People in flats and small houses want hard floors and short rugs kept clean between proper cleanings, without pushing anything. They need a low-priced robot vacuum and mop that finds its way by itself, passes under furniture, collects dust, wipes the floor and turns back from furniture and stairs. It is started by hand and charged from a wall charger. The user empties it, washes what wipes and clears hair without tools. The battery may need a screwdriver.

The buyer makes small household appliances and sells on price, so cost matters more than features. It has presses for plastics and elastomers, metal stamping, turning and assembly lines. Its suppliers offer castings, sheet metal, formed wire, cold-formed and sintered parts, blow mouldings, textiles, foams, electronics and motors.

| Need | Target or limit |
|---|---|
| Volume | 100,000 a year |
| Height | at most 85 mm |
| Plan, everything included | within 330 × 330 mm |
| Mass, ready to run | at most 1.5 kg |
| Battery supply, shared with other products | 11.1 V nominal |
| Rated power | 20 W |
| Running time | 1.5 h |
| Speed at nominal voltage | at least 0.2 m/s |
| Suction at nominal voltage | at least 350 Pa |
| Dust space | at least 150 ml |
| Wiped width | at least 140 mm |
| Sweeping reach past the body, for skirtings | at least 15 mm |
| Touch that must be noticed | at most 2 N |
| Floor edges to cross | 3 mm |
| Stairs | noticed ahead and at both front sides |
| Existing charger | 19 V, 0.6 A, 5.5 × 2.1 mm barrel plug |
| Safety | IEC 60335-2-2; no finger contact with fast parts when emptied |

**Design reasoning**

**What the brief fixes**

The robot weighs about 1.35 kg, or 13.2 N. The hard cases are pushing over a 3 mm edge with a cloth dragging, a jammed wheel, and 1.5 h of running from a small pack.

**Fitting everything into 330 × 330 × 85 mm**

1. *Round body, 135 mm radius.* The robot turns about the middle of its axles, 15 mm behind the body's centre. A square-fronted body as wide would have corners √(135² + 150²) = 202 mm from there. The round one's bumper stays within 156 + 15 = 171 mm; only soft bristles reach further.

2. *Two driven wheels, 228 mm apart, and two plain rollers.* Steering comes from the speed difference. A swivelling castor would roll better in turns, but needs a swivel and room for its trail. The fixed 18 mm rollers skid sideways instead, so they are crowned and made of acetal.

3. *Bin in the middle, battery ahead, fan behind.* A fan above the bin would stack 20 mm of underside, 48 mm of bin, 15 mm of scroll and 33 mm of motor: 116 mm against a limit of 85. With the fan's axis horizontal, the robot is 75 mm high.

4. *Three cells in a triangle.* Three 18650 cells in series give 11.1 V. Side by side they are 56 mm deep, but only 42 mm lies between the bin's walls and the front roller's pit. Stacked, they are 37 mm deep and 35 mm high, and the main board fits above. Their weight ahead of the axles keeps the front roller down.

**Keeping the wheels on the floor without lifting the cloth**

5. *Each wheel on a sprung arm.* With the front roller on a 3 mm edge, the body rises 3 × 75/200 = 1.1 mm at the axles, and a fixed wheel would spin. The arm lets the wheel drop 9.2 mm and rise 3.6 mm.
   - The spring's rate is 81,500 × 0.6⁴/(8 × 5.9³ × 25) = 0.26 N/mm; stretched by 24.7 mm it pulls 6.4 N.
   - At lever arms of 31 and 52 mm, that puts 3.8 N on the wheel. The arm's weight adds an estimated 0.7 N.
   - Above about 7.3 N of spring force the cloth is expected to lift, so the spring needs a close tolerance.

6. *Both pivots behind the axles.* One arm design turned round for the other side would save two case moulds. Its pivot would then lie ahead of the axle, and thrust would load one wheel and unload the other. I accept mirrored cases.

7. *Three spur stages, 90:1.* At a friction of 0.6, a wheel slips forwards at 4.5/(1 + 0.6 × 21/52) × 0.6 = 2.2 N, which takes 0.07 N m. In reverse it slips at 3.6 N and 0.12 N m. The 370 motor gives 0.0022 × 90.3 × 0.85³ = 0.12 N m. A worm drive of that ratio at 40% efficiency would give 0.08 N m, so reversing could overload the motor. Nylon and acetal alternate along the train. The 4 mm steel axle runs in two bronze bushes.

**Getting dirt to one small inlet**

8. *A side brush and a suction channel, no roller brush.* Motors and logic take 2 + 2 + 2.4 + 10 + 0.8 = 17.2 W. Another 2.4 W motor would leave 0.4 W below the rating and cost running time. The brush sweeps a 63 mm radius at 136 rpm with 0.06 N m. A TPE scraper with a 0.6 mm folding lip stops dirt behind the channel.

9. *Sealed path, filter before fan.* Air passes the inlet, a flap, the bin, the filter and the impeller, and leaves through the roof, away from the motors. Foam seals both bin ports. At 12,950 rpm the 44.4 mm blades run at 30 m/s; half of 1.2 × 30² is 540 Pa before losses. A cross in the fan's eye passes a circle of only 8 mm when the bin is out.

**Feeling furniture and stairs**

10. *One bumper, two levers, two microswitches.* The bumper covers 65° each side of the nose and nearly the full height. Each lever presses its own switch, so the controller knows the side. At full travel, spring and switch need (0.84 × 13 + 0.75 × 6.5)/21.5 = 0.73 N a side, or 1.5 N together, plus friction. Blades at the bumper's ends run in the body's seam and keep a high hit from tilting it.

11. *Three infrared floor sensors.* The front one looks down 13 mm ahead of the front roller's axis. At 0.227 m/s that is 58 ms. The emitters are pulsed so that daylight can be subtracted.

**Materials and making**

- ABS for housings, bin, hubs and fan: it takes thread-forming screws and welds to itself. Main walls are 2 mm, with 1° draft on walls and 0.75° on ribs. Only bumper and bin need a slide each.
- Acetal and PA6 for gears, gated clear of the faces they run on. All cluster gears share one shape.
- TPE for tyres and scraper; polycarbonate for the side sensor housings.
- Wheel axles, brush shaft and arm pins: cold headed, 500,000 a year together.
- Foam, felt, filter, flap and cloth: die cut. Springs: coiled.
- Bought: four brushed motors, battery, bushes, dowel pins, magnets, switches, jack, plugs and screws.

**Wiring**

Leads from the rear run through forks beside the bin to the board's edges, with slack at the wheel arms. Battery, fan, brush and charger have plugs of their own. The left and front floor sensors share a plug type and their sockets sit close together, so the final test must tell them apart. The slide switch works a power transistor that cuts every motor.

**Assembly**

1. Fit nozzle, rollers and floor sensors to the chassis.
2. Build the wheel arms, lower them in, secure their pivots, hook the springs and fit the drive covers.
3. Fit brush drive, fan, bump switches, levers, bumper, main switch and jack.
4. Plug in the fan's lead under the board, fit the board and plug in the leads on top.
5. Fit lid and exhaust duct to the top shell; set the bin in; lower the shell and drive five screws from below. Add the bumper rim.
6. Fit battery, its cover, hatch, brush and cloth.

**Service**

Bin, brush and cloth come off by hand. Wheels and rollers stay in, so hair on them has to be picked out in place. Fingers cannot reach their axles and pins, so clearing hair without tools is missed: the rollers must snap out by hand, and a way to the axles has to be worked out. The battery is behind the hatch and two screws.

**Check against the brief**

| Target | Verdict |
|---|---|
| Volume | To be tested: one cavity at an assumed 60 s a shot needs 1,670 h a year a piece, so the six cluster gears need more cavities |
| Height | Met, 75 mm |
| Plan | Met, 278 × 296 mm over bumper and switch knob |
| Mass | Met, 1.35 kg against 1.5 |
| Supply, charger plug | Met: 3 × 3.7 = 11.1 V; a 5.5 × 2.1 mm jack; charging at 12.6 × 0.74 = 9.3 W leaves 2.1 W of 19 × 0.6 for losses |
| Power | Met, 17.2 W of 20 at full motor ratings |
| Running time | To be tested: 2.2 Ah/1.3 A = 1.7 h expected, but 24.4/17.2 = 1.4 h at full ratings; above 2.2/1.5 = 1.47 A, the pack must grow |
| Speed | Met, at 66.6 rpm, 66.6/60 × π × 0.065 = 0.23 m/s, over 0.2 |
| Suction | To be tested: losses may take 540 − 350 = 190 Pa |
| Dust space | To be tested with 150 ml of dust: about 200 ml in all, but only some 80 ml lies below the inlet's mouth; if dust chokes the flap, the riser must be taller |
| Wiped width | Met, 157 mm of pile against 140 |
| Sweeping reach | Missed beside the robot, where the bristles end 3 mm inside the bumper's width; 15 mm past it would take a radius of 139 + 15 − 73 = 81 mm, but the front roller is only 73 mm from the brush's axis. 19.6 mm past the bumper is reached only diagonally ahead. Along skirtings, the controller therefore has the robot touch nose first and then turn right on the spot, which takes the bristles √(73² + 100.5²) + 63 − 171 = 16 mm past the bumper; this reach, and gaps between touches, are still to be tested |
| Touch | To be tested, 1.5 N plus friction straight ahead; 60° round the side it may take up to 1.5/cos 60° = 3 N; above 2 N, the lever springs must be softer |
| 3 mm edges | To be tested: the brush hub clears by 0.3 mm, and the roller needs 3 × 6.7/6 = 3.4 N of the wheels' 4.3 N; the cloth's drag must stay below the other 0.9 N, or the roller must be larger |
| Stairs | To be tested: it must stop within 13 mm, or drive slower; there is no sensor at the rear, so the controller lets the robot back up only over floor just crossed, for less time than it last drove forwards and, as the wheels may have slipped, for at most 0.2 s (0.2 × 227 = 45 mm, against 120 mm of body behind the axles) |
| Safety | To be tested: the fan can run with the lid open; if the test finger reaches it, the lid needs a switch |
| Short rugs | To be tested: suction alone may leave dirt in the pile, and a roller brush would have to go in |
| Low cost | Not costed; to be priced before release |

**Weak spots still open**

- A fully dropped wheel gets only about 2 N from its spring; a softer one, stretched further, has to be worked out.
- A stalled wheel puts 0.6/0.0156 = 38 N on the last gear pair, or 38/(3.9 × 0.6 × 0.3) = 54 MPa at the tooth root. That is too much for damp nylon for long, so the controller must cut a jammed motor within a second.
- Without encoders, the robot cannot measure its path; if trials show that it misses parts of a room, it needs them.

**Hair: still to be put right**

The model that follows has neither rollers that snap out by hand nor a way to the wheel axles. Both hold up release, as the brief is missed without them. So do the tests of the limit on reversing, as a falling robot could hurt someone, and of the turns along skirtings, as the brush misses its reach beside the robot.

design.py (build123d, millimetres) builds the pieces and their assembly, and ends with product, the parts list, where each made piece names the folder of its shop programs. Its other words: bodies: what moves as one, the first standing still; joins: how the copies of a body hold; joints: a tree, each at 0 in the pose drawn; after: joints that move first; stops: copies that meet at the end of a range; couples: gears, screws, belts and cables; followers: pushed along until they touch; rolls: how it runs on the floor; springs: their two ends; cables: drawn only; order: each copy with the way it comes from, and how far; show: about six seconds of the product at work; along: threaded on before the wire is fixed; in_place: wound, tied or threaded where it sits; limbs: a latch, tab or flap that bends as part of its piece; yearly: how many are made in a year; spec: the ratings, loads, sizes and flows of such a product; turn: leaves its place by turning; drives: what moves each axis; tools: tool points with their payload. Part 1 of 4:

FILE: design.py
"""Round floor robot that sweeps, vacuums and wipes. The front is -y; the side brush is on the robot's left, +x."""
import math

from build123d import *


# Moulding and fits
WALL, THIN, DRAFT, RIB_DRAFT, PIN_DRAFT = 2.0, 1.5, 1.0, 0.75, 0.6
PRESS, PEG_PRESS, PIN_PRESS = 0.08, 0.05, 0.02  # on the diameter: bushes and gear seats, small knurled seats, steel pins in ABS
PLAY, GLUE_GAP, STRETCH = 0.25, 0.1, 0.03  # each side of moulded pieces that move; on the diameter; of rubber rings
SLIP = 0.15  # on the diameter, where a pin that is pressed into one case half enters the other
SMALL_PILOT, SMALL_CLEAR, SMALL_BOSS = 1.8, 2.4, 5.4  # 2.2 thread-forming screws
LARGE_PILOT, LARGE_CLEAR, LARGE_BOSS = 2.4, 3.2, 6.4  # 2.9 thread-forming screws
FOAM, FOAM_FITTED = 3, 2.05  # soft polyurethane, squeezed by a third at about 3 kPa
HOOK_T, HOOK_BARB, HOOK_FREE, HOOK_ARM = 1.3, 0.8, 0.05, 12  # snap hooks with square backs, which let go only when they are pressed aside
LEAD_IN = 0.3
INTO_FLOOR = 0.4  # pile and bristles are drawn free; the floor presses them back by so much
SIDES = (1, -1)  # left, right

# Body
BODY_R, HEIGHT = 135, 75
BELLY, SEAM, STEP = 10, 26, 1.5  # underside, chassis rim and its tongue
FLOOR = BELLY + WALL
BELLY_EDGE_R, TOP_EDGE_R = 2.5, 10
RAMP_R, RAMP_Y, RAMP_RISE = 126, -88.5, 10
WELLS = [(-17.7, -124.3), (-102.5, -25.7), (-110.7, 60.7), (95, 85.6), (-6.3, 119.5)]
WELL_D, WELL_WALL = 7.5, 1.2
WELL_TOP = 52
ARCH_X, ARCH_W, ARCH_Y, ARCH_DEPTH = 37.5, 18, (-119, -99), 7.5
GROOVE_R, GROOVE_W, GROOVE_ANGLES = 130.8, 2, (192, 204)
VENT_ANGLES, VENT_W, VENT_TOP = [a + 2.5 * k for a in (70, 97.5) for k in range(6)], 2.6, 44  # cooling

# Suction channel, hatch and scraper
CHANNEL_X, CHANNEL_Y, CHANNEL_W = (-97, 57), -41.8, 18.5
CHANNEL_LIP, CHANNEL_LOW, CHANNEL_ROOF = 1.2, 6.5, 15
NOZZLE_ROOT, NOZZLE_TIP, NOZZLE_LOW, NOZZLE_WALL = (78, 16), (55, 12), 8.5, 1.2
NOZZLE_BORE, NOZZLE_FLANGE = (73, 13.4), (84, 23)
NOZZLE_TOP = CHANNEL_ROOF + WALL + NOZZLE_WALL
HATCH = [(-73.5, -97.5, 3), (45, -97.5, 2), (45, -75, 20), (53, -57, 10), (61, -47, 12), (61, -37, 12), (53.5, -24, 3), (-95, -24, 3), (-102.5, -37, 12), (-102.5, -47, 12)]
HATCH_LOW = 6.3
HATCH_SLOPE = [(-98, 8.5), (-67.5, 8.2), (-66.5, 7.3), (-57.5, 7.2), (-56.5, HATCH_LOW), (-23, HATCH_LOW)]
SCOOP_HALF, SCOOP_Y, SCOOP_Z = 29, -64.5, 8.3
HATCH_HOOKS, HOOK_Y, HOOK_WINDOW = (-60, 40), -68, (8, 4)
HATCH_CATCH, HOOK_RELEASE, HATCH_PEGS, HATCH_PEG_D = BELLY + HOOK_ARM, 3, [(-72, -72), (44, -60.5)], 3
SCRAPER_X, SCRAPER_Y, SCRAPER_T, SCRAPER_Z, SCRAPER_LUGS = (-91, 50), -28.2, 1.5, (0.8, 8.7), (-58.5, 17)
LIP_T, LIP_KNEE, LIP_RAKE = 0.6, 5.9, 30  # the scraper's lip trails, and folds away over an edge in the floor

# Battery and main board
CELL_D, PACK_LENGTH, PACK_AT = 18.6, 69, (-8.8, -77)  # sleeved 18650 cells
PACK_TOP = FLOOR + CELL_D * (1 + math.sin(math.radians(60)))
BAY, BAY_ROOF, BAY_NICHE = (72.6, 38.8), round(PACK_TOP + FOAM_FITTED, 1), (42.5, -73)  # the niche takes the pack's plug
END_PAD, END_PAD_Y = (14, 9, 2), -65.5  # foam on each end of the pack takes up its tolerance in length
BAY_SCREWS, BAY_EAR_W, BAY_EAR_TOP = [(-50.6, -84), (33, -62.5)], 8, 14
BOARD, BOARD_AT, BOARD_Z, BOARD_T = (100, 60), (-8, -89), 56, 1.6
BOARD_TOP = BOARD_Z + BOARD_T
BOARD_HOLES = [(x, y) for x in (-32, 28) for y in (-2, 24)]
LEAD_X, LEAD_Y = 55, -4  # forks for the leads
JST = {"PH": dict(pitch=2, wide=4.5, ends=3.9, row=0.55, base=1.5, high=6, mated=8, amps=2),  # row: the pins, from the socket's middle
       "EH": dict(pitch=2.5, wide=3.8, ends=5, row=0.3, base=1.6, high=6, mated=8.1, amps=3),
       "XH": dict(pitch=2.5, wide=5.75, ends=4.9, row=0.55, base=1.7, high=7, mated=9.8, amps=3),
       "VH": dict(pitch=3.96, wide=8.5, ends=3.9, row=0.55, base=3.2, high=9.4, mated=16.5, amps=10)}
# Battery, fan, brush and charger have plugs of their own; wheel motors have two poles, switches three and cliff sensors four
CONNECTORS = {"Two-pole": ("PH", 2), "Three-pole": ("PH", 3), "Four-pole": ("PH", 4), "Brush motor": ("EH", 2), "Charger": ("XH", 2), "Fan": ("VH", 2), "Battery": ("VH", 3)}
SOCKET_X, SOCKET_Y, UNDER_BOARD = 45.5, -25.8, ("fan", "battery")
HEAVY_PIN_HOLE = 1.7  # for the VH series
SOCKETS = {  # connector, place on the board, and the angle at which its wires leave
    "left wheel": ("Two-pole", SOCKET_X, -3, 0), "brush": ("Brush motor", SOCKET_X, -11, 0), "left cliff": ("Four-pole", SOCKET_X, -21, 0),
    "charger": ("Charger", -SOCKET_X, 21, 180), "switch": ("Three-pole", -SOCKET_X, 10, 180), "right wheel": ("Two-pole", -SOCKET_X, 0, 180), "right cliff": ("Four-pole", -SOCKET_X, -16, 180),
    "left bump": ("Three-pole", 37, SOCKET_Y, -90), "front cliff": ("Four-pole", 25, SOCKET_Y, -90), "right bump": ("Three-pole", -26, SOCKET_Y, -90),
    "fan": ("Fan", 43.5, 24.5, 0), "battery": ("Battery", 43, 7, -90)}
BUTTON_AT, BUTTON_D, BUTTON_TRAVEL, KEY_H, KEY_TOP = (0, -106), 14, 0.25, 3.5, 7
KEY_D, BUTTON_FREE = 3.5, 0.6  # the key's plunger; room over the button's flange, so that the shell never holds the key down
BEEPER_AT = (15.5, -105.5)
BUTTON_FLANGE = HEIGHT - 2 * WALL - BUTTON_FREE - BOARD_TOP - KEY_TOP

# Dust bin and lid
BIN_X, BIN_Y, BIN_R, BIN_TOP = 46.4, (-54, 9), 4, 68
BIN_LOW = NOZZLE_TOP + FOAM_FITTED
BIN_MIDDLE, BIN_FLARE = sum(BIN_Y) / 2, (BIN_TOP - BIN_LOW) * math.tan(math.radians(RIB_DRAFT))
BIN_WELL_TOP, BIN_PLAY, BIN_LIFT = 64, 0.4, 56
LUG_W, LUG_H, LUG_Y = 6, 1.5, BIN_MIDDLE - 10  # catches for the cover's hooks; off the middle, so that the bin goes in one way round only
BIN_HOOK_X = BIN_X + BIN_FLARE + LUG_H + 0.1
RISER, RISER_TOP, FLAP_T, FLAP_PEG_D = (60, 11), 42, 0.6, 1.8
FLAP_PEGS = [(x, -50.3) for x in (-20, 20)]
FILTER_Y, FILTER_T, FABRIC_T = 1.5, 2.4, 0.5
LID_R, LID_TAB, LID_NECK, LID_OPEN = 76, 20, 62, 102
LID_AXIS, LID_BARREL, KNUCKLE_W = (86, 70), 5, 3.5
TRUNNION_D, TRUNNION_SPAN, KEYHOLE_Y = 4, 49, 68
GRIP_W, GRIP_Y, GRIP_Z = 26, (-92, -73), 67  # finger notch
MAGNET_AT, MAGNET_D, MAGNET_T, MAGNET_Z = (0, -66), 6, 2, 71.8

# Fan
FAN_Z, FAN_RING_D, FAN_RING_H, FAN_EYE = 39.5, 38, 5.9, 21
FAN_Y = BIN_Y[1] + (FAN_Z - BIN_LOW) * math.tan(math.radians(RIB_DRAFT)) + FOAM_FITTED + FAN_RING_H
GASKET_SEAT = Pos(0, 0, FAN_RING_H) * Rot(-RIB_DRAFT, 0, 0)
SCROLL_AT, SCROLL_R, SCROLL_DEPTH, SCROLL_WALL = (-1.7, 1.7), 28.3, 15, 1.6
DUCT_END, DUCT_LOW = 28, 13.5
FAN_EARS = [(-23.3, 23.3), (-23.3, -19.9), (19.9, -19.9), (28, 9.5)]
FAN_FEET, FOOT_Z, FOOT_T, FOOT_BACK = (-38, 36), 28, 2.6, 9
IMPELLER_D, BLADES, BLADE_H, BLADE_T, IMPELLER_Z = 44.4, 9, 7, 1.2, -10.6
MOTOR_RING_D, MOTOR_RING_W, MOTOR_RING_Z = 33, 6, -41
EXHAUST_X, EXHAUST_Y, EXHAUST_Z = (DUCT_END + 0.3, 43.3, 62), (FAN_Y - SCROLL_WALL, 78, 106), FAN_Z + DUCT_LOW + SCROLL_WALL
EXHAUST_SCREWS, GRILLE_XS, GRILLE_Y = [(24, 55), (66, 92)], [33.5 + 4.6 * k for k in range(6)], (81, 103)

# Motors: can diameter and length, pilot, shaft diameter and length, screw size and spacing, wall under the screws
WHEEL_MOTOR = dict(d=24.4, length=30.8, pilot=6.4, shaft=2, out=8, screw=3, holes=17, seat=2)
BRUSH_MOTOR = dict(d=32, length=19.5, pilot=6.2, shaft=2, out=8, screw=2.5, holes=22, seat=1.5)
FAN_MOTOR = dict(d=27.7, length=32.6, pilot=10, shaft=2.3, out=11.5, screw=2.5, holes=16, seat=1.5)
TAB_SPAN, TAB_H = 16, 3

# Gear trains; z runs from the case's seam toward the output
MODULE, SHIFT, BACKLASH = 0.6, 0.3, 0.12
Z_PINION, Z_CLUSTER, Z_WHEEL_PINION, Z_AXLE, Z_BRUSH_PINION, Z_BRUSH = 12, 50, 10, 52, 22, 50
CASE_HALF = 8.5
CASE_ROOM, GEAR_ROOM = CASE_HALF - THIN, 2.6
GEAR_PIN, GEAR_PIN_Z = 2, (-12, 8)
PINION_Z, FIRST_Z, SECOND_Z, OUTPUT_Z = -6.5, -6, -1.7, 1.9
CLUSTER_FACE, CLUSTER_LENGTH, PINION_FACE, OUTPUT_FACE = 3, 8.5, 4.5, 3.9
BUSH_BORE, BUSH_D, BUSH_FLANGE, BUSH_END = 4, 7, 9, 11
JOURNAL, SEAT_D, SHOULDER_D, SEAT_HALF, SHAFT_START = 3.95, 4.6, 5.6, 5.8, -11.5
HUB_SEAT_D, HUB_SEAT = 3.8, (17, 30)
HEX_AF, HEX_SEAT = 3.3, (13.5, 21.8)

# Wheels and their arms
TRACK, AXLE_Y, WHEEL_D, TYRE_W, HUB_W = 228, 15, 65, 16, 18
AXLE_Z = WHEEL_D / 2
RIBS, RIB_W, RIB_H, RIM_D, TYRE_KEYS = 30, 4.2, 1.5, 55, 6
OPENING_X, OPENING_Y, OPENING_BOW = (104, 122.5), (-20, 49), 3
CASE_X = 88.5
COVER_W, COVER_Y, COVER_T, COVER_SCREW_Y, COVER_WINDOW = 32, (-16, 71.5), 1.8, -19.7, (18, 30)
COVER_SEAT, COVER_BOSS_D = 14.4, 9.6
COVER_PANEL = (18.6, 31.5, 69)
TOE_W, TOE_REACH, TOE_Z = 10, 2.1, (13.9, 15.4)  # holds the cover's rear end
BAY_HALF, BAY_Y, BAY_TOP = 11.2, (-5.4, 58), 18.5  # opening round the gear case
ARM_ANGLES, ARM_RANGE = (16, -15, 70), (-10, 4)  # the wheel drops 9.2 and rises 3.6
ARM_PIVOT, ARM_PEG, ARM_EARS = (52, -11.5), (21, 19.5), [(-19.5, 7), (4.9, 20), (56.3, 4)]  # from the axle
PIVOT_PIN, ARM_PIN, COLLAR_D, COLLAR_T = 3, 26, 5, 1.1
SADDLE_W, CAP_REACH, CAP_NOSE, CAP_T, BRIDGE_REACH, BRIDGE_T = 4.2, 7.5, 4, 2, 6, 3
ARM_SPRING = dict(wire=0.6, outer=6.5, active_coils=25, free_length=26.2)
SPRING_X, SPRING_Y, PEG_D = 75.5, -12.6, 4.6
PEG_END = SPRING_X - CASE_X - ARM_SPRING["outer"] / 2 - 0.2
WASHER_T = 0.8

# Side brush
BRUSH_AT, RECESS_D, RECESS_ROOF = (73, -85.5), 47, 16.5
BRUSH_R, BRUSH_HUB_D, BRUSH_TOP_D, DOME_D, TUFTS, TUFT_TURN = 63, 26.4, 28.5, 12, 6, -42.5
TUFT_W, TUFT_Z, TUFT_ROOT, TUFT_SPREAD, TUFT_LOCKS = 4.3, (6.1, 8.9), 9.5, 13.5, 13
BRUSH_SEAM, BRUSH_ANGLES, BRUSH_LUGS = 30.7, (70, 75, 135), [(-22.4, -2), (27, 9.5), (-15, 68.5)]
BRUSH_RIM, FELT_T, TUFT_HEAD = TUFT_Z[0] - 1.6, 2, (1.2, 6.3)

# Rollers, cliff sensors, cloth
ROLLER_D, ROLLER_W, ROLLER_PIN, ROLLER_PIN_LENGTH, HOLDER_T = 18, 8, 2, 14, 3.2
FRONT_ROLLER, REAR_ROLLER = (0, -110.3), (81, 90)
FORK_W, FORK_Y, FORK_WINDOW, ROLLER_RECESS = 20, (-21.2, 6.3), -16.2, (13, 0, -106)
FORK_SCREW, FORK_BOSS = -18.8, 4.7
FORK_PEGS, HOLDER_PEG, HOLDER_SCREW, ROLLER_PEG_D = [(-7.6, -7), (7.6, -7)], (7.2, 3.7), -11.2, 2.2
SENSOR_R, SENSOR_ANGLES, SENSOR_X, SENSOR_W, EMITTER_X = 126, (-20, -145.3), (-20.5, 14.5), 9.5, 9.3
SENSOR_BOX, SENSOR_SCREW, SENSOR_Z, SENSOR_FLANGE = (-13, 13, 3.6), -9.3, 20, 1.2
SENSOR_BOARD, SENSOR_PADS = (-17, 16, -4.3, 7.7), [(2.6 * k, 5.3) for k in (-1.5, -0.5, 0.5, 1.5)]
FRONT_SENSOR_Y, EYE_X, EYE_W = -123.55, 2.6, 4.2  # the third cliff sensor looks through the fork, ahead of the roller
FRONT_BOARD, FRONT_BOARD_Z = (-10, 10, -8.7, 7.7), SENSOR_Z + WALL
CLOTH_X, CLOTH_FRONT, CLOTH_WAIST, CLOTH_REAR, CLOTH_BOW = -5.5, (61, -21), (82, 42), 109, 9
PILE_T, BACKING_T, BINDING_W, STRIP_T = 4, 2, 3.5, 2
PILE_FITTED = PILE_T - INTO_FLOOR
STRIP_X, STRIP_LENGTH, STRIP_W, STRIP_YS = -3, 137, 25, (2.5, 92)

# Bumper
BUMPER_R, BUMPER_IN, BUMPER_HALF, BUMPER_LOW, BUMPER_EDGE_R = 155, 136, 65.5, 11, 8
BUMPER_TRAVEL, BUMPER_ROCK = 4, 1
BAND_T, BAND_TOP, BAND_HALF = 0.8, 19, 62.5
RIM_Z, RIM_IN, RIM_CUT_R, RIM_CUT_Y, RIM_SEAT = 12, 135.6, 142.5, -97, 15
RIM_SCREW_R, RIM_SCREW_ANGLES, RIM_MARK_R, RIM_MARKS = 146, (-57, 0, 57), 143, [(11, 9), (19, 9), (30.5, 9), (38, 5)]
POST_X, POST_Y, POST_D, POST_TOP = ARCH_X, -112, 6, 30.5
TONGUE_W, TONGUE_Z, SHELF_Z = 12, 27.1, 30.4
GUIDE_T, GUIDE_END, GUIDE_Z = 1.9, -47, 23.5  # a blade at each end runs in the body's seam, 73 behind the tongues' seats, and keeps the bumper upright
GUIDE_ANGLES, GUIDE_NOTCH_W, GUIDE_NOTCH_TOP = (-23.7, 203.7), 18, 29.4
LEVER_Z, LEVER_H, LEVER_TIP, LEVER_TIP_R, LEVER_SEAT, LEVER_NOSE, NOSE_R = 24, 6, (21.5, -22), 2.5, (13, 1), (-4.2, 6.5), 1.6
LEVER_SPRING = dict(wire=0.3, outer=5, active_coils=7, free_length=19, fitted_length=14)
NOTCH_X, NOTCH_Z = (29, 45.5, 57), (20.4, 30.35)  # for tongue and lever
MICRO, PLUNGER_OUT, MICRO_HOLES, MICRO_Y = (6.5, 12.8, 5.8), 1.3, 6.5, -105.9
MICRO_X = POST_X + LEVER_NOSE[0] - NOSE_R - PLUNGER_OUT

# Main switch and charging jack
KNOB, KNOB_OFF = (13.5, 4.6, 7), -2
SWITCH, SWITCH_TRAVEL, STEM, TAG_PITCH = (12.7, 6.4, 6.7), 2.2, 3.9, 4.7  # SS-12D right-angle slide switch
SWITCH_Y, SWITCH_Z = 132.4, 23.6
JACK, JACK_ANGLE, JACK_R, JACK_AXIS = (11.5, 9, 11), 60, 132.4, 6.5
JACK_NOSE, JACK_BORE, JACK_DEPTH = 8, 6, 9  # for a 5.5 x 2.1 x 9.5 barrel plug; the nose is flush with the wall


# Sketches and features that the pieces share
def polar(r, angle, about=(0, 0)):
    return about[0] + r * math.cos(math.radians(angle)), about[1] + r * math.sin(math.radians(angle))


def lean(height, draft=DRAFT):
    return height * math.tan(math.radians(draft))


def circles(places, d):
    """One circle at each place; they stay apart even where they overlap."""
    with BuildSketch() as sketch:
        Circle(d / 2)
    return [Pos(*place) * sketch.face() for place in places]


def circle(d, x=0, y=0):
    return circles([(x, y)], d)[0]


def outline(corners):
    """A closed outline through corners (x, y) or (x, y, radius)."""
    area = sum(a[0] * b[1] - b[0] * a[1] for a, b in zip(corners, [*corners[1:], corners[0]]))
    with BuildSketch() as sketch:
        Polygon(*[c[:2] for c in corners[::1 if area > 0 else -1]], align=None)
        for x, y, r in (c for c in corners if len(c) > 2 and c[2]):
            fillet(sketch.vertices().sort_by_distance((x, y, 0))[0], r)
    return sketch.face()


def rect(x0, x1, y0, y1, r=0):
    return outline([(x0, y0, r), (x1, y0, r), (x1, y1, r), (x0, y1, r)])


def box(x, y, width, depth, r=0):
    return rect(x - width / 2, x + width / 2, y - depth / 2, y + depth / 2, r)


def slot(a, b, width):
    with BuildSketch() as sketch:
        with Locations(((a[0] + b[0]) / 2, (a[1] + b[1]) / 2)):
            SlotCenterToCenter(math.dist(a, b), width, rotation=math.degrees(math.atan2(b[1] - a[1], b[0] - a[0])))
    return sketch.face()


def oval(length, width, x=0, y=0):
    return slot((x - (length - width) / 2, y), (x + (length - width) / 2, y), width)


def bent_slot(a, b, c, width):
    with BuildSketch() as sketch:
        SlotArc(Edge.make_three_point_arc(a, b, c), width)
    return sketch.face()


def pad(sketches, z0, z1, draft=0, mode=Mode.ADD):
    """Extrudes sketches that lie at z0 to z1, narrowing by the draft."""
    neutral, solids = Plane((0, 0, z0), z_dir=(0, 0, z1 - z0)), []
    for sketch in sketches if isinstance(sketches, list) else [sketches]:
        solid = extrude(Pos(0, 0, z0) * sketch, abs(z1 - z0), dir=neutral.z_dir, mode=Mode.PRIVATE).solid()
        solids.append(solid.draft([side for side in solid.faces() if abs(side.normal_at().Z) < 0.5], neutral, draft) if draft else solid)
    add(solids, mode=mode)


def pocket(sketches, z0, z1, draft=0):
    pad(sketches, z0, z1, draft, Mode.SUBTRACT)


def spin(corners, mode=Mode.ADD):
    """Revolves a half section with corners (r, z) or (r, z, radius) about z."""
    return revolve(Plane.XZ * outline(corners), Axis.Z, mode=mode)


def sweep_round(corners, start, end, mode=Mode.ADD):
    """Revolves a section with corners (r, z) about z, from one angle to the other."""
    return revolve(Rot(0, 0, start) * (Plane.XZ * outline(corners)), Axis.Z, end - start, mode=mode)


def press_bore(d, depth):
    """A bore up from z = 0, with a lead-in."""
    spin([(0, 0), (d / 2 + LEAD_IN, 0), (d / 2, 1.5 * LEAD_IN), (d / 2, depth), (0, depth)], Mode.SUBTRACT)


def along_x(sketch, x0, x1, mode=Mode.ADD):
    """Extrudes a sketch in (y, z) from x0 to x1."""
    return extrude(Plane.YZ.offset(x0) * sketch, abs(x1 - x0), dir=(x1 - x0, 0, 0), mode=mode)


def along_y(sketch, y0, y1, mode=Mode.ADD):
    """Extrudes a sketch in (x, z) from y0 to y1."""
    return extrude(Plane.XZ.offset(-y0) * sketch, abs(y1 - y0), dir=(0, y1 - y0, 0), mode=mode)


def u_notch(x, z, width, toward):
    """A round-ended notch about (x, z) that opens, with draft, toward the height given."""
    r, way, spread = width / 2, math.copysign(1, toward - z), lean(abs(toward - z))
    with BuildSketch() as sketch:
        with BuildLine():
            ThreePointArc((x - r, z), (x, z - way * r), (x + r, z))
            Polyline((x + r, z), (x + r + spread, toward), (x - r - spread, toward), (x - r, z))
        make_face()
    return sketch.face()


def hook(width, z0, catch):
    """A snap hook whose face rises from y = 0 and whose barb points along +y."""
    face, top = lean(catch - z0, RIB_DRAFT), catch + 3.2
    with BuildPart() as arm:
        along_x(outline([(-HOOK_T - 0.2, z0), (0, z0), (face, catch + HOOK_FREE), (face + HOOK_BARB, catch + HOOK_FREE), (face + HOOK_BARB - 0.02, catch + 0.7), (face - 0.3, top), (face - HOOK_T, top)]), -width, width)
        pad(box(0, 0, width, 4 * HOOK_T), z0, top + 1, RIB_DRAFT, Mode.INTERSECT)
    return arm.part


def teeth(count, shift):
    """Involute spur gear of 20 degrees, with a tooth on +x."""
    angle, pitch = math.radians(20), MODULE * count / 2
    base, root, tip = pitch * math.cos(angle), pitch - MODULE * (1.25 - shift), pitch + MODULE * (1 + shift)
    thick, start = MODULE * (math.pi / 2 + 2 * shift * math.tan(angle)) - BACKLASH / 2, max(base, root)
    involute = lambda a: math.tan(a) - a
    half = lambda r: math.degrees(thick / (2 * pitch) + involute(angle) - involute(math.acos(min(base / r, 1))))
    flank = [start, start + 0.45 * (tip - start), tip]
    edges = []
    for turn in (360 * k / count for k in range(count)):
        edges += [Edge.make_three_point_arc(*[polar(r, turn + s * half(r)) for r in flank]) for s in SIDES]
        edges.append(Edge.make_line(polar(tip, turn - half(tip)), polar(tip, turn + half(tip))))
        edges.append(Edge.make_line(polar(root, turn + half(start)), polar(root, turn + 360 / count - half(start))))
        if root < base:
            edges += [Edge.make_line(polar(root, turn + s * half(start)), polar(start, turn + s * half(start))) for s in SIDES]
    return Face(Wire(edges))


def train(angles, output, pinion):
    """Places and tooth phases of output gear, second cluster, first cluster and motor pinion."""
    places, phases = [(0, 0)], [0]
    for angle, (wheel, driver) in zip(angles, [(output, Z_PINION), (Z_CLUSTER, Z_PINION), (Z_CLUSTER, pinion)]):
        places.append(polar(MODULE * (wheel + driver) / 2, angle, places[-1]))
        phases.append(angle + 180 + 180 / driver - (phases[-1] - angle) * wheel / driver)
    return places, phases


def motor_screws(motor, at=(0, 0), turn=0):
    return [polar(s * motor["holes"] / 2, turn, at) for s in SIDES]


def swung(point, angle):
    """Where a point of the arm lies, as (y, z), when the wheel is raised by the angle."""
    reach, turn = math.dist(point, ARM_PIVOT), math.degrees(math.atan2(point[1] - ARM_PIVOT[1], point[0] - ARM_PIVOT[0]))
    return polar(reach, turn - angle, PIVOT)


def on_sensor(angle):
    return Pos(*polar(SENSOR_R, angle)) * Rot(0, 0, angle + 90)


def socket_at(name):
    _, x, y, turn = SOCKETS[name]
    under = name in UNDER_BOARD
    return Pos(BOARD_AT[0] + x, BOARD_AT[1] + y, BOARD_Z if under else BOARD_TOP) * Rot(0, 0, turn) * Rot(180 * under, 0, 0)


def socket_plan(connector, grow=0):
    """The row of poles runs along y."""
    series, poles = CONNECTORS[connector]
    size = JST[series]
    return box(0, 0, size["wide"] + 2 * grow, size["pitch"] * (poles - 1) + size["ends"] + 2 * grow)


def socket_pins(name):
    """Where a socket's pins go through the main board, from pin 1 on."""
    series, poles = CONNECTORS[SOCKETS[name][0]]
    return [tuple((Pos(*BOARD_AT).inverse() * socket_at(name) * Pos(-JST[series]["row"], (k - (poles - 1) / 2) * JST[series]["pitch"])).position)[:2] for k in range(poles)]


ARM_AXES, ARM_PHASES = train(ARM_ANGLES, Z_AXLE, Z_WHEEL_PINION)
BRUSH_AXES, BRUSH_PHASES = train(BRUSH_ANGLES, Z_BRUSH, Z_BRUSH_PINION)
CLUSTER_LOBE, EAR_D = MODULE * Z_CLUSTER / 2 + GEAR_ROOM, 7
PIVOT = (AXLE_Y + ARM_PIVOT[0], AXLE_Z + ARM_PIVOT[1])
LOW_STOP = swung(ARM_EARS[0], ARM_RANGE[0])[1] - EAR_D / 2
HIGH_STOP_Y, HIGH_STOP = polar(CLUSTER_LOBE, 90, swung(ARM_AXES[1], ARM_RANGE[1]))
SPRING_Z = AXLE_Z + ARM_PEG[1]
ARM_SPRING["fitted_length"] = round(AXLE_Y + ARM_PEG[0] + PEG_D / 2 - SPRING_Y, 2)  # over the far faces of finger and peg, on which the hooks bear
OUTER_SADDLES, INNER_SADDLES = [[s * (CASE_X + k * (CASE_HALF + COLLAR_T + 0.2 + SADDLE_W / 2)) for s in SIDES] for k in SIDES]
BRIDGE_SCREWS = [(x, PIVOT[0] + k * BRIDGE_REACH) for x in OUTER_SADDLES for k in SIDES]
LID_SADDLES = [s * (LID_TAB + 0.6 + SADDLE_W / 2) for s in SIDES]
RIM_SCREWS = [polar(RIM_SCREW_R, a - 90) for a in RIM_SCREW_ANGLES]
POSTS = [(s * POST_X, POST_Y) for s in SIDES]
BOARD_POSTS = [(BOARD_AT[0] + x, BOARD_AT[1] + y) for x, y in BOARD_HOLES]
BRUSH_POSTS = [(BRUSH_AT[0] + x, BRUSH_AT[1] + y) for x, y in BRUSH_LUGS]
FAN_POSTS = [(x, FAN_Y + FOOT_BACK) for x in FAN_FEET]
COVER_SCREWS = [(s * CASE_X, COVER_SCREW_Y) for s in SIDES]
MICRO_PEGS = [(s * (MICRO_X - MICRO[0] + 1.5), MICRO_Y + k * MICRO_HOLES / 2) for s in SIDES for k in SIDES]
FORK_SCREW_AT = (FRONT_ROLLER[0], FRONT_ROLLER[1] + FORK_SCREW)
SPRING_SEAT_Y = POST_Y + LEVER_SEAT[1] + LEVER_SPRING["fitted_length"]


# Chassis
def tub(inset, top):
    """The chassis as a solid, smaller all round by the inset, with the ramp under its nose."""
    r, low, slope = BODY_R - inset, BELLY + inset, RAMP_RISE / (BODY_R - RAMP_R)
    start, run = BELLY - 2 + inset * math.hypot(1, slope), 20
    with BuildPart() as ramp:
        r0, y0 = RAMP_R - 2 / slope, RAMP_Y + 2 / slope
        spin([(r0, 0), (r0, start), (r0 + run, start + run * slope), (r0 + run, 0)])
        along_x(outline([(y0, 0), (y0, start), (y0 - 3 * run, start + 3 * run * slope), (y0 - 3 * run, 0)]), -BUMPER_R, BUMPER_R, Mode.INTERSECT)
    with BuildPart() as body:
        spin([(0, low), (r - lean(SEAM - low), low, max(BELLY_EDGE_R - inset, 0.8)), (r + lean(top - SEAM), top), (0, top)])
        add(ramp.part, mode=Mode.SUBTRACT)
    return body.part


def channel(grow):
    return oval(CHANNEL_X[1] - CHANNEL_X[0] + 2 * grow, CHANNEL_W + 2 * grow, sum(CHANNEL_X) / 2, CHANNEL_Y)


def bin_plan(grow):
    return rect(-BIN_X - grow, BIN_X + grow, BIN_Y[0] - grow, BIN_Y[1] + grow, BIN_R + grow)


def bay_plan(grow):
    """The battery's bay, with the niche for its plug."""
    (x, y), r = PACK_AT, 2 + grow
    x0, x1, y0, y1 = x - BAY[0] / 2 - grow, x + BAY[0] / 2 + grow, y - BAY[1] / 2 - grow, y + BAY[1] / 2 + grow
    end, step = BAY_NICHE[0] + grow, BAY_NICHE[1] + grow
    return outline([(x0, y0, r), (end, y0, r), (end, step, r), (x1, step, 3 - grow), (x1, y1, r), (x0, y1, r)])


def bay_ears(grow):
    """The battery cover's two ears, each from the bay's edge round its screw."""
    ears, half = [], BAY_EAR_W / 2 + grow
    for x, y in BAY_SCREWS:
        way = math.copysign(1, x - PACK_AT[0])
        root, tip = PACK_AT[0] + way * (BAY[0] / 2 - 0.8 - grow), x + way * half
        ears.append(outline([(root, y - half), (tip, y - half, half - 0.5), (tip, y + half, half - 0.5), (root, y + half)]))
    return ears


def cover_plan(grow):
    """A drive cover, with the ear for its screw, about the gear case's middle."""
    half, ear, front, tip = COVER_W / 2 + grow, 6 + grow, COVER_Y[0] - grow, COVER_SCREW_Y - 6 - grow
    return outline([(-half, COVER_Y[1] + grow, 2), (-half, front, 2), (-ear, front, 0.8), (-ear, tip, ear - 0.5), (ear, tip, ear - 0.5), (ear, front, 0.8), (half, front, 2), (half, COVER_Y[1] + grow, 2)])


def sensor_plan(grow):
    (x0, x1), half = SENSOR_X, SENSOR_W / 2 + grow
    return outline([(x0 - grow, 0.8 - half, 0.5), (x0 + 3, 0.8 - half), (x0 + 4, -half), (x1 + grow, -half, 3), (x1 + grow, half, 3), (x0 + 4, half), (x0 + 3, half - 0.8), (x0 - grow, half - 0.8, 0.5)])


def arch(side, grow):
    """A finger recess ahead of the hatch: a half-round trough with an arched end."""
    x, half = side * ARCH_X, ARCH_W / 2 + grow
    with BuildPart() as trough:
        pad(outline([(x - half, ARCH_Y[1] + grow), (x - half, ARCH_Y[0] - grow, half - 0.4), (x + half, ARCH_Y[0] - grow, half - 0.4), (x + half, ARCH_Y[1] + grow)]), BELLY + 0.9 * grow, SEAM, DRAFT)
        along_y(circle(2 * half + 2, x, BELLY + ARCH_DEPTH - ARCH_W / 2 - 1), -BUMPER_R, 0, Mode.INTERSECT)
    return trough.part


def saddles(xs, y, z, root, d, screws):
    """Seats for a pivot at (y, z) that stand on the level root, with screw bosses at the distances given."""
    way = math.copysign(1, z - root)
    top = z + way * d / 2
    grow, bosses = lean(abs(top - root), RIB_DRAFT), [(x, y + reach) for x in xs for reach in screws]
    pad([rect(x - SADDLE_W / 2, x + SADDLE_W / 2, y + min(-CAP_NOSE - grow, *screws), y + max(screws)) for x in xs] + circles(bosses, SMALL_BOSS + 2 * grow), root, top, RIB_DRAFT)
    pocket(circles(bosses, SMALL_PILOT), top, top - way * min(abs(top - root) - 0.3, 8), PIN_DRAFT)


def pivot_notch(x, y, z, d, length, toward):
    """The open bed of a pivot that lies along x."""
    along_x(u_notch(y, z - math.copysign(0.02, toward - z), d + 0.1, toward), x - length / 2 - 0.15, x + length / 2 + 0.15, Mode.SUBTRACT)


def bumper_notches(x0, x1):
    return [rect(s * x0, s * x1, -BODY_R - 5, POST_Y - 6.5) for s in SIDES]


def guide_notches():
    return [Rot(0, 0, a) * box(BODY_R, 0, 7, GUIDE_NOTCH_W) for a in GUIDE_ANGLES]


def switch_slot():
    return box(0, BODY_R, STEM + SWITCH_TRAVEL + 0.8, 2 * (BODY_R - SWITCH_Y))


def jack_hole():
    with BuildPart() as hole:
        along_x(circle(JACK_NOSE + 0.2, 0, SEAM), JACK_R + 0.05, BODY_R + 5)
    return Rot(0, 0, JACK_ANGLE) * hole.part


def chassis_rim_features():
    """Domes, pads and ribs that run into the chassis' side wall."""
    x0, x1, _ = SENSOR_BOX
    with BuildPart() as rim:
        add(Pos(*BRUSH_AT) * spin([(0, BELLY + 1), (RECESS_D / 2 + 3.3, BELLY + 1), (RECESS_D / 2 + 1.6, RECESS_ROOF + WALL), (0, RECESS_ROOF + WALL)], Mode.PRIVATE))
        pad([on_sensor(a) * rect(SENSOR_X[0] - 1.5, SENSOR_X[1] + 1.8, -12, SENSOR_W / 2 + 1.5) for a in SENSOR_ANGLES], BELLY + 1, FLOOR + SENSOR_FLANGE)
        pad([on_sensor(a) * rect(x, x + 1.6, -12, 6) for a in SENSOR_ANGLES for x in (x0 - 3, x1 + 0.9)], BELLY + 1, SENSOR_Z, RIB_DRAFT)
        pad([Rot(0, 0, math.degrees(math.atan2(y, x))) * rect(math.hypot(x, y), BODY_R, -w, w) for (x, y), w in ((WELLS[0], 0.8), (WELLS[2], 0.8), (WELLS[3], 2.2))], BELLY + 1, SEAM - 1, RIB_DRAFT)
        half, low = SWITCH[0] / 2 + 0.2, SWITCH_Z - SWITCH[2] / 2
        back = SWITCH_Y - SWITCH[1] - 0.05
        pad([rect(s * half, s * (half + 1.6), back - 1.6, BODY_R) for s in SIDES], BELLY + 1, SEAM - 0.5, RIB_DRAFT)
        pad([rect(-half - 0.8, half + 0.8, back - 2.8, back + 0.1)], BELLY + 1, SEAM - 0.5, RIB_DRAFT)
        pad([box(s * 2.5, (back + BODY_R) / 2 - 0.5, 1.4, BODY_R - back + 1) for s in SIDES], BELLY + 1, low, RIB_DRAFT)
        half, back, turn = JACK[1] / 2, JACK_R - JACK[0], Rot(0, 0, JACK_ANGLE)
        pad([turn * rect(back - 1.8, BODY_R, s * half, s * (half + 1.6)) for s in SIDES] + [turn * rect(back - 1.7, back + 0.05, -half - 0.8, half + 0.8)], BELLY + 1, SEAM - 2.5, RIB_DRAFT)
        pad([turn * rect(x, x + 1.4, -half - 0.8, half + 0.8) for x in (back + 3, JACK_R - 3.5)], BELLY + 1, SEAM - JACK_AXIS, RIB_DRAFT)
        pad(circles(WELLS, WELL_D + 2 * WELL_WALL), BELLY + 1, WELL_TOP, DRAFT)
        pad(Pos(*REAR_ROLLER) * slot((4, 9), (5.5, 11), 4.4), BELLY + 1, ROLLER_D + 2, DRAFT)
        # Seats for the bumper's tongues, and the front cliff sensor's housing
        pad([rect(x - 0.8, x + 0.8, -BODY_R, y - 12) for x, y in POSTS], BELLY + 1, TONGUE_Z - 0.05, RIB_DRAFT)
        pad([box(0, FRONT_SENSOR_Y, 2 * EYE_X + EYE_W + 3, EYE_W + 2.8), rect(-FORK_BOSS / 2 - 1.6, FORK_BOSS / 2 + 1.6, -BODY_R, FRONT_SENSOR_Y)], BELLY + 1, FRONT_BOARD_Z, RIB_DRAFT)
        add(tub(0.9, HEIGHT), mode=Mode.INTERSECT)
    return rim.part


def bin_well():
    """Walls that guide the bin, open toward the fan, two rails for it to stand on, the battery's bay ahead of it, and a fork for the leads on each side."""
    x0, x1 = PACK_AT[0] - BAY[0] / 2 - 1.8, PACK_AT[0] + BAY[0] / 2 + 1.8
    with BuildPart() as well:
        pad(bin_plan(BIN_PLAY + 2.5), BELLY + 1, BIN_WELL_TOP, RIB_DRAFT)
        pad([bay_plan(1.8), rect(x0, x1, PACK_AT[1], BIN_Y[0] + 2)], BELLY + 1, BAY_ROOF + WALL, DRAFT)
        pad(bay_ears(WALL), BELLY + 1, BAY_EAR_TOP + THIN, DRAFT)
        pad(circles(BAY_SCREWS, SMALL_BOSS), BAY_EAR_TOP, BAY_EAR_TOP + 8, RIB_DRAFT)
        pad([rect(s * BIN_X, s * (LEAD_X + 4.8), LEAD_Y - 1.3, LEAD_Y + 1.3) for s in SIDES], BELLY + 1, BIN_WELL_TOP - 0.5, RIB_DRAFT)
        pocket(bin_plan(BIN_PLAY + lean(BIN_WELL_TOP - BIN_LOW, RIB_DRAFT)), BIN_WELL_TOP, BELLY, RIB_DRAFT)
        pocket([box(s * LEAD_X, LEAD_Y, 4, 6) for s in SIDES] + [box(0, LUG_Y, 2 * BIN_HOOK_X + 4, LUG_W + 2.4)], BIN_WELL_TOP, BIN_TOP - HOOK_ARM - 4, DRAFT)
        # Two ribs hold the bin back against the fan's gasket
        pad([rect(x - 1.3, x + 1.3, BIN_Y[0] - 2, BIN_Y[0] - 0.02 + lean(BIN_LOW - BELLY - 1, RIB_DRAFT)) for x in (-15, 15)], BELLY + 1, BIN_WELL_TOP - 0.5, RIB_DRAFT)
        pocket(box(0, BIN_Y[1], FAN_RING_D + 3, 12), BIN_WELL_TOP, FAN_Z - FAN_RING_D / 2 - 1, DRAFT)
        pad([rect(s * 29.3, s * 30.7, CHANNEL_Y + 14, BIN_Y[1] + 1) for s in SIDES], BELLY + 1, BIN_LOW, RIB_DRAFT)
    return well.part


def drive_bay():
    """What carries one wheel arm, about the gear case's middle: raised floor, side walls, low stop and the cover's screw boss."""
    with BuildPart() as bay:
        pad(cover_plan(WALL), BELLY + 1, BELLY + COVER_T + WALL)
        pad([rect(s * BAY_HALF, s * (BAY_HALF + 1.7), BAY_Y[0] - 2.4, PIVOT[0] - CAP_NOSE - 3.5) for s in SIDES], BELLY + 1, BAY_TOP, RIB_DRAFT)
        pad(rect(-BAY_HALF - 1.7, BAY_HALF + 1.7, BAY_Y[0] - 2.4, BAY_Y[0]), BELLY + 1, LOW_STOP, RIB_DRAFT)
        pad(circle(COVER_BOSS_D + 4, 0, COVER_SCREW_Y), BELLY + 1, COVER_SEAT + 1.8, DRAFT)
        pad(circle(LARGE_BOSS, 0, COVER_SCREW_Y), COVER_SEAT, COVER_SEAT + 9.5, RIB_DRAFT)
    return bay.part


def wheel_opening(side):
    (x0, x1), (y0, y1) = [side * x for x in OPENING_X], OPENING_Y
    with BuildSketch() as sketch:
        with BuildLine():
            Polyline((x1, y0), (x0, y0), (x0, y1), (x1, y1))
            ThreePointArc((x1, y1), (x1 + side * OPENING_BOW, (y0 + y1) / 2), (x1, y0))
        make_face()
    return sketch.face()


def spring_post():
    """A gusseted blade with a finger for the arm spring's hook."""
    y, top = SPRING_Y - lean(SPRING_Z - FLOOR, RIB_DRAFT) + 5.2, SPRING_Z + 4.5
    with BuildPart() as gusset:
        pad(rect(-1.2, 1.2, y - 3, AXLE_Y), FLOOR, SPRING_Z, RIB_DRAFT)
        along_x(outline([(y - 2, FLOOR), (AXLE_Y - 7, FLOOR), (AXLE_Y - 7, FLOOR + 2), (y - 2, SPRING_Z - 4)]), -2, 2, Mode.INTERSECT)
    with BuildPart() as post:
        pad(rect(-1.3, 1.3, y - 5.2, y), FLOOR, top, RIB_DRAFT)
        add(gusset.part)
        pad(rect(-7, 1.2, y - 5, y - 2.8), FLOOR, SPRING_Z - 3.5, RIB_DRAFT)
    return post.part

def make_chassis():
    rollers, (fx, fy), (rx, ry) = (FRONT_ROLLER, REAR_ROLLER), FRONT_ROLLER, REAR_ROLLER
    pegs = [(fx + x, fy + y) for x, y in FORK_PEGS] + [(rx + HOLDER_PEG[0], ry + HOLDER_PEG[1])]
    pit, pit_top, holder_screw = (ROLLER_W + 1.6, ROLLER_D + 2), ROLLER_D + 1, (rx + HOLDER_SCREW, ry)
    seat_x, seat_half, ring_y = POST_X + LEVER_SEAT[0], LEVER_SPRING["outer"] / 2 + 0.6, FAN_Y - MOTOR_RING_Z - MOTOR_RING_W / 2
    with BuildPart() as cradle:
        pad(box(0, ring_y, MOTOR_RING_D + 5, 2.2), BELLY + 1, FAN_Z - 4, RIB_DRAFT)
        along_y(circle(MOTOR_RING_D - 0.4, 0, FAN_Z), ring_y - 2, ring_y + 2, Mode.SUBTRACT)
    with BuildPart() as chassis:
        # Tray, with a tongue on its rim
        add(tub(0, SEAM))
        pad(circle(2 * (BODY_R - 1.05)), SEAM, SEAM + STEP)
        add(tub(WALL, SEAM + 2 * STEP), mode=Mode.SUBTRACT)
        # Housings that rise from the floor
        bay, post = drive_bay(), spring_post()
        add([chassis_rim_features(), bin_well(), cradle.part, *[arch(s, WALL) for s in SIDES], *[Pos(s * CASE_X, 0) * bay for s in SIDES]])
        add([Pos(SPRING_X, 0) * post, Pos(-SPRING_X, 0) * post.mirror(Plane.YZ)])
        pad(channel(1.8), BELLY + 1, CHANNEL_ROOF + WALL, DRAFT)
        pad([box(*at, pit[0] + 3.2, pit[1] + 3.2, 3.6) for at in rollers], BELLY + 1, pit_top + 1.6, DRAFT)
        pad(channel(CHANNEL_LIP), BELLY, CHANNEL_LOW, DRAFT)
        # Webs that tie close neighbours together
        bay_front = PACK_AT[1] - BAY[1] / 2
        pad(rect(-5.6, 5.6, fy + pit[1] / 2 - 1, bay_front), BELLY + 1, pit_top + 1.2, DRAFT)
        pad(rect(seat_half + 1 - seat_x, seat_half + 4.5 - seat_x, bay_front - 2.6, bay_front + 1), BELLY + 1, SEAM - 0.8, DRAFT)
        # Bosses, posts and seats
        pad(circles(BOARD_POSTS, LARGE_BOSS), BAY_ROOF + 1, BOARD_Z, RIB_DRAFT)
        pad(circles(BRUSH_POSTS, LARGE_BOSS), BELLY + 1, BRUSH_SEAM - THIN, RIB_DRAFT)
        pad(circles(FAN_POSTS, LARGE_BOSS), BELLY + 1, FOOT_Z, RIB_DRAFT)
        pad([*circles(pegs, 5), circle(SMALL_BOSS, *holder_screw)], BELLY + 1, BELLY + 8, RIB_DRAFT)
        pad(circles(POSTS, POST_D + 3), BELLY + 6, LEVER_Z - LEVER_H / 2, DRAFT)
        pad(circles(POSTS, POST_D + 0.1), LEVER_Z - LEVER_H / 2, POST_TOP, RIB_DRAFT)
        pad(circles(MICRO_PEGS, 3.8), BELLY + 1, LEVER_Z - MICRO[2] / 2, RIB_DRAFT)
        pad(circles(MICRO_PEGS, 2 - GLUE_GAP), LEVER_Z - MICRO[2] / 2, LEVER_Z + 1)
        seat_y = SPRING_SEAT_Y - lean(LEVER_Z - BELLY, RIB_DRAFT)
        pad([outline([(s * seat_x + x, seat_y + y) for x, y in ((-seat_half - 1.5, -3.5), (-seat_half, -3.5), (-seat_half, 0), (seat_half, 0), (seat_half, -3.5), (seat_half + 1.5, -3.5), (seat_half + 1.5, 1.9), (-seat_half - 1.5, 1.9))]) for s in SIDES], BELLY + 1, LEVER_Z + 3.5, RIB_DRAFT)
        pad([box(x, HOOK_Y + 1.1, HOOK_WINDOW[0] + 2, 2) for x in HATCH_HOOKS], BELLY + 1, HATCH_CATCH, RIB_DRAFT)
        saddles(OUTER_SADDLES, *PIVOT, FLOOR, PIVOT_PIN, (-BRIDGE_REACH, BRIDGE_REACH))
        saddles(INNER_SADDLES, *PIVOT, FLOOR, PIVOT_PIN, (CAP_REACH,))
        for s in SIDES:
            pivot_notch(s * CASE_X, *PIVOT, PIVOT_PIN, ARM_PIN, PIVOT[1] + PIVOT_PIN)
        # Recesses in the underside
        add([Pos(*BRUSH_AT) * spin([(0, 0), (RECESS_D / 2 + 1.7, 0), (RECESS_D / 2 + 1.5, BELLY), (RECESS_D / 2, RECESS_ROOF), (0, RECESS_ROOF)], Mode.PRIVATE), *[arch(s, 0) for s in SIDES]], mode=Mode.SUBTRACT)
        pocket(bay_plan(0), BELLY, BAY_ROOF, DRAFT)
        pocket(bay_ears(PLAY), BELLY, BAY_EAR_TOP, DRAFT)
        pad(circles(BOARD_POSTS, SMALL_BOSS), BAY_ROOF, BAY_ROOF - 2.6, DRAFT)
        pocket(channel(0), CHANNEL_LOW, CHANNEL_ROOF, DRAFT)
        pocket([box(*at, *pit, 2) for at in rollers], BELLY, pit_top, DRAFT)
        pocket(circles(WELLS, WELL_D), BELLY, WELL_TOP - WALL, DRAFT)
        pocket([Pos(s * CASE_X, 0) * cover_plan(PLAY) for s in SIDES], BELLY, BELLY + COVER_T)
        pocket(circles(COVER_SCREWS, COVER_BOSS_D + 0.4), BELLY, COVER_SEAT, DRAFT)
        pocket([on_sensor(a) * sensor_plan(PLAY) for a in SENSOR_ANGLES], BELLY, BELLY + SENSOR_FLANGE)
        pocket([on_sensor(a) * rect(EMITTER_X - 5, SENSOR_X[1] + 0.9, -SENSOR_W / 2 - 0.8, SENSOR_W / 2 + 0.8, 3.8) for a in SENSOR_ANGLES], BELLY, BELLY + 0.5)
        pocket(circle(*ROLLER_RECESS), BELLY, BELLY + 0.8)
        sweep_round([(GROOVE_R + k * GROOVE_W / 2, BELLY + z) for k, z in ((-1, 0), (1, 0), (1, 0.7), (-1, 0.7))], *GROOVE_ANGLES, Mode.SUBTRACT)
        # Openings
        pocket([wheel_opening(s) for s in SIDES], BELLY, FLOOR + WALL)
        pocket([rect(s * (CASE_X - BAY_HALF + 0.1), s * (CASE_X + BAY_HALF - 0.1), BAY_Y[0] + 0.1, BAY_Y[1]) for s in SIDES], BELLY, FLOOR + WALL)
        pocket([on_sensor(a) * rect(SENSOR_BOX[0] - 0.2, SENSOR_BOX[1] + 0.2, -SENSOR_BOX[2] - 0.2, SENSOR_BOX[2] + 0.2, 1.7) for a in SENSOR_ANGLES], BELLY, FLOOR + WALL)
        pocket([rect(s * CASE_X - TOE_W / 2 - 0.5, s * CASE_X + TOE_W / 2 + 0.5, COVER_Y[1] - 5, COVER_Y[1] + PLAY) for s in SIDES], BELLY, FLOOR + WALL)
        pocket([box(s * EYE_X, FRONT_SENSOR_Y, EYE_W, EYE_W, 0.5) for s in SIDES], BELLY, FRONT_BOARD_Z, PIN_DRAFT)
        pocket([box(x, HOOK_Y - 1.35, HOOK_WINDOW[0] + 0.4, 2.9) for x in HATCH_HOOKS] + circles(HATCH_PEGS, HATCH_PEG_D + 0.2), BELLY, FLOOR)
        # A blade that is pushed in at the hatch's window reaches the hook through a gap in its catch
        pocket([box(x, HOOK_Y + 1, HOOK_RELEASE, 3.4) for x in HATCH_HOOKS], HATCH_CATCH, BELLY, RIB_DRAFT)
        pocket(oval(NOZZLE_ROOT[0] + 0.2, NOZZLE_ROOT[1] + 0.2, 0, CHANNEL_Y), CHANNEL_ROOF, CHANNEL_ROOF + WALL)
        pocket(circle(BUSH_D + 3.7, *BRUSH_AT), RECESS_ROOF, RECESS_ROOF + WALL)
        pocket(Pos(0, 0, -BOARD_Z) * socket_at("battery") * Rot(180, 0, 0) * socket_plan("Battery", 0.4), BAY_ROOF, BAY_ROOF + WALL)
        pocket(bumper_notches(NOTCH_X[0], NOTCH_X[1] + 1), SEAM + STEP, TONGUE_Z - 0.05)
        pocket(bumper_notches(*NOTCH_X[1:]), SEAM + STEP, NOTCH_Z[0], DRAFT)
        pocket(guide_notches(), SEAM + STEP, GUIDE_Z - 0.05, DRAFT)
        pocket(switch_slot(), SEAM + STEP, SWITCH_Z - STEM / 2 - PLAY, DRAFT)
        add(jack_hole(), mode=Mode.SUBTRACT)
        pocket(Rot(0, 0, JACK_ANGLE) * box(BODY_R, 0, 2 * (BODY_R - JACK_R), JACK[1]), SEAM, SEAM + STEP)
        # Screw and peg holes
        pocket(circles(WELLS, LARGE_CLEAR), WELL_TOP - WALL, WELL_TOP)
        pocket(circles(COVER_SCREWS, LARGE_PILOT), COVER_SEAT, COVER_SEAT + 9.5, PIN_DRAFT)
        pocket(circles(BOARD_POSTS, LARGE_PILOT), BOARD_Z, BAY_ROOF - 1.4, PIN_DRAFT)
        pocket(circles(BAY_SCREWS, SMALL_PILOT), BAY_EAR_TOP, BAY_EAR_TOP + 8, PIN_DRAFT)
        pocket(circles(POSTS, LARGE_PILOT), POST_TOP, RECESS_ROOF + 2.5, PIN_DRAFT)
        pocket(circles(BRUSH_POSTS[:1], LARGE_PILOT), BRUSH_SEAM - THIN, RECESS_ROOF + 1.5, PIN_DRAFT)
        pocket(circles(BRUSH_POSTS[1:], LARGE_PILOT), BRUSH_SEAM - THIN, FLOOR + 0.5, PIN_DRAFT)
        pocket(circles(FAN_POSTS, LARGE_PILOT), FOOT_Z, FLOOR + 0.5, PIN_DRAFT)
        pocket(circle(SMALL_PILOT, *holder_screw), BELLY, BELLY + 8, PIN_DRAFT)
        pocket(circle(FORK_BOSS + 0.3, *FORK_SCREW_AT), BELLY, SENSOR_Z, RIB_DRAFT)
        pocket(circle(SMALL_CLEAR, *FORK_SCREW_AT), SENSOR_Z, FRONT_BOARD_Z)
        pocket(circles(pegs, ROLLER_PEG_D + 0.1), BELLY, BELLY + 6)
    return chassis.part


# Top shell, lid and button
def dome(inset, low):
    """The top shell as a solid, smaller all round by the inset."""
    r, top = BODY_R - inset, HEIGHT - inset
    with BuildPart() as body:
        spin([(0, low), (r + lean(SEAM - low), low), (r - lean(top - SEAM), top, TOP_EDGE_R - inset), (0, top)])
    return body.part


def lid_seat(grow):
    return circle(2 * (LID_R + 0.7 + grow), 0, 0.4)


def grip_plan(grow):
    return rect(-GRIP_W / 2 - grow, GRIP_W / 2 + grow, GRIP_Y[0] - grow, GRIP_Y[1] + grow, 6 + grow)


def make_top_shell():
    under, floor = HEIGHT - WALL, HEIGHT - 2 * WALL
    edge = LID_AXIS[0] + LID_BARREL * math.tan(math.radians(LID_OPEN / 2))
    with BuildPart() as ribs:
        pad(circles(WELLS, LARGE_BOSS + 0.2), under + 1, WELL_TOP, RIB_DRAFT)
        pad([Rot(0, 0, math.degrees(math.atan2(y, x))) * rect(math.hypot(x, y), BODY_R, -0.8, 0.8) for x, y in WELLS], under + 1, WELL_TOP + 1, RIB_DRAFT)
        pad(rect(-1.3, 1.3, SWITCH_Y - 3.4, BODY_R), under + 1, SWITCH_Z + SWITCH[2] / 2, RIB_DRAFT)
        pad(Rot(0, 0, JACK_ANGLE) * rect(JACK_R - 7, BODY_R, -1.1, 1.1), under + 1, SEAM - JACK_AXIS + JACK[2], RIB_DRAFT)
        add(dome(1, SEAM), mode=Mode.INTERSECT)
    with BuildPart() as shell:
        add(dome(0, SEAM))
        add(dome(WALL, SEAM - 1), mode=Mode.SUBTRACT)
        add(ribs.part)
        spin([(BODY_R - WALL - 0.08, SEAM), (BODY_R - 0.95, SEAM), (BODY_R - 0.98, SEAM + STEP + 0.2), (BODY_R - WALL - 0.06, SEAM + STEP + 0.2)], Mode.SUBTRACT)
        # Seat for the lid, with a finger notch, the magnet's pocket and the collar round the bin
        pad(lid_seat(WALL), under, floor)
        pad(grip_plan(WALL), under, GRIP_Z - WALL, 3)
        pad(bin_plan(BIN_PLAY + 2.3), floor, BIN_WELL_TOP + 0.3, DRAFT)
        pad(circle(MAGNET_D + 7, *MAGNET_AT), floor, MAGNET_Z - MAGNET_T - 1.5, DRAFT)
        pad(circle(BUTTON_D + 3.6, *BUTTON_AT), under, floor)
        pad([box(s * CASE_X, HIGH_STOP_Y, 1.6, 14) for s in SIDES], under, HIGH_STOP, RIB_DRAFT)
        saddles(LID_SADDLES, *LID_AXIS, under + 0.9, TRUNNION_D, (CAP_REACH,))
        pivot_notch(0, *LID_AXIS, TRUNNION_D, TRUNNION_SPAN + 1, LID_AXIS[1] - TRUNNION_D)
        # Bosses for the exhaust duct, and a rib that shuts its mouth over the fan's outlet
        pad(circles(EXHAUST_SCREWS, SMALL_BOSS + 0.2), under, EXHAUST_Z, RIB_DRAFT)
        pad(rect(DUCT_END - 1.2, DUCT_END + 0.2, EXHAUST_Y[0], FAN_Y + SCROLL_DEPTH), floor, FAN_Z + SCROLL_AT[1] + SCROLL_R + 0.2)
        pocket(lid_seat(0), HEIGHT, under)
        pocket(grip_plan(0), HEIGHT, GRIP_Z, 3)
        pocket([bin_plan(BIN_PLAY + 0.9), box(0, LUG_Y, 2 * BIN_HOOK_X + 5.2, 16.6)], under, BIN_WELL_TOP, DRAFT)
        # The lid's trunnions go in through a keyhole that the shut lid hides
        pocket([rect(-LID_TAB - 0.3, LID_TAB + 0.3, LID_NECK - 0.6, edge), box(0, KEYHOLE_Y, TRUNNION_SPAN + 1, TRUNNION_D + 1)], floor, HEIGHT)
        pocket([slot((x, GRILLE_Y[0] + VENT_W / 2), (x, GRILLE_Y[1] - VENT_W / 2), VENT_W) for x in GRILLE_XS], under, HEIGHT, DRAFT)
        pocket(circles(EXHAUST_SCREWS, SMALL_PILOT), EXHAUST_Z, floor - 0.5, PIN_DRAFT)
        pocket(circle(MAGNET_D + 4, *MAGNET_AT), under, MAGNET_Z - 0.1)
        pocket(circle(MAGNET_D + GLUE_GAP, *MAGNET_AT), MAGNET_Z, MAGNET_Z - 0.1 - MAGNET_T)
        pocket(circle(BUTTON_D + 2 * PLAY + 0.15, *BUTTON_AT), floor, HEIGHT, DRAFT)
        pocket(circles([BEEPER_AT, *[polar(3, 60 * k, BEEPER_AT) for k in range(6)]], 1.5), under, HEIGHT, DRAFT)
        pocket(circles(WELLS, LARGE_PILOT), WELL_TOP, under - 1, PIN_DRAFT)
        # Notches in the rim
        pocket(bumper_notches(NOTCH_X[0], NOTCH_X[2]), SEAM, NOTCH_Z[1], DRAFT)
        pocket(guide_notches(), SEAM, GUIDE_NOTCH_TOP, DRAFT)
        pocket([Rot(0, 0, a) * box(BODY_R, 0, 8, VENT_W) for a in VENT_ANGLES], SEAM, VENT_TOP, DRAFT)
        add(jack_hole(), mode=Mode.SUBTRACT)
    return shell.part
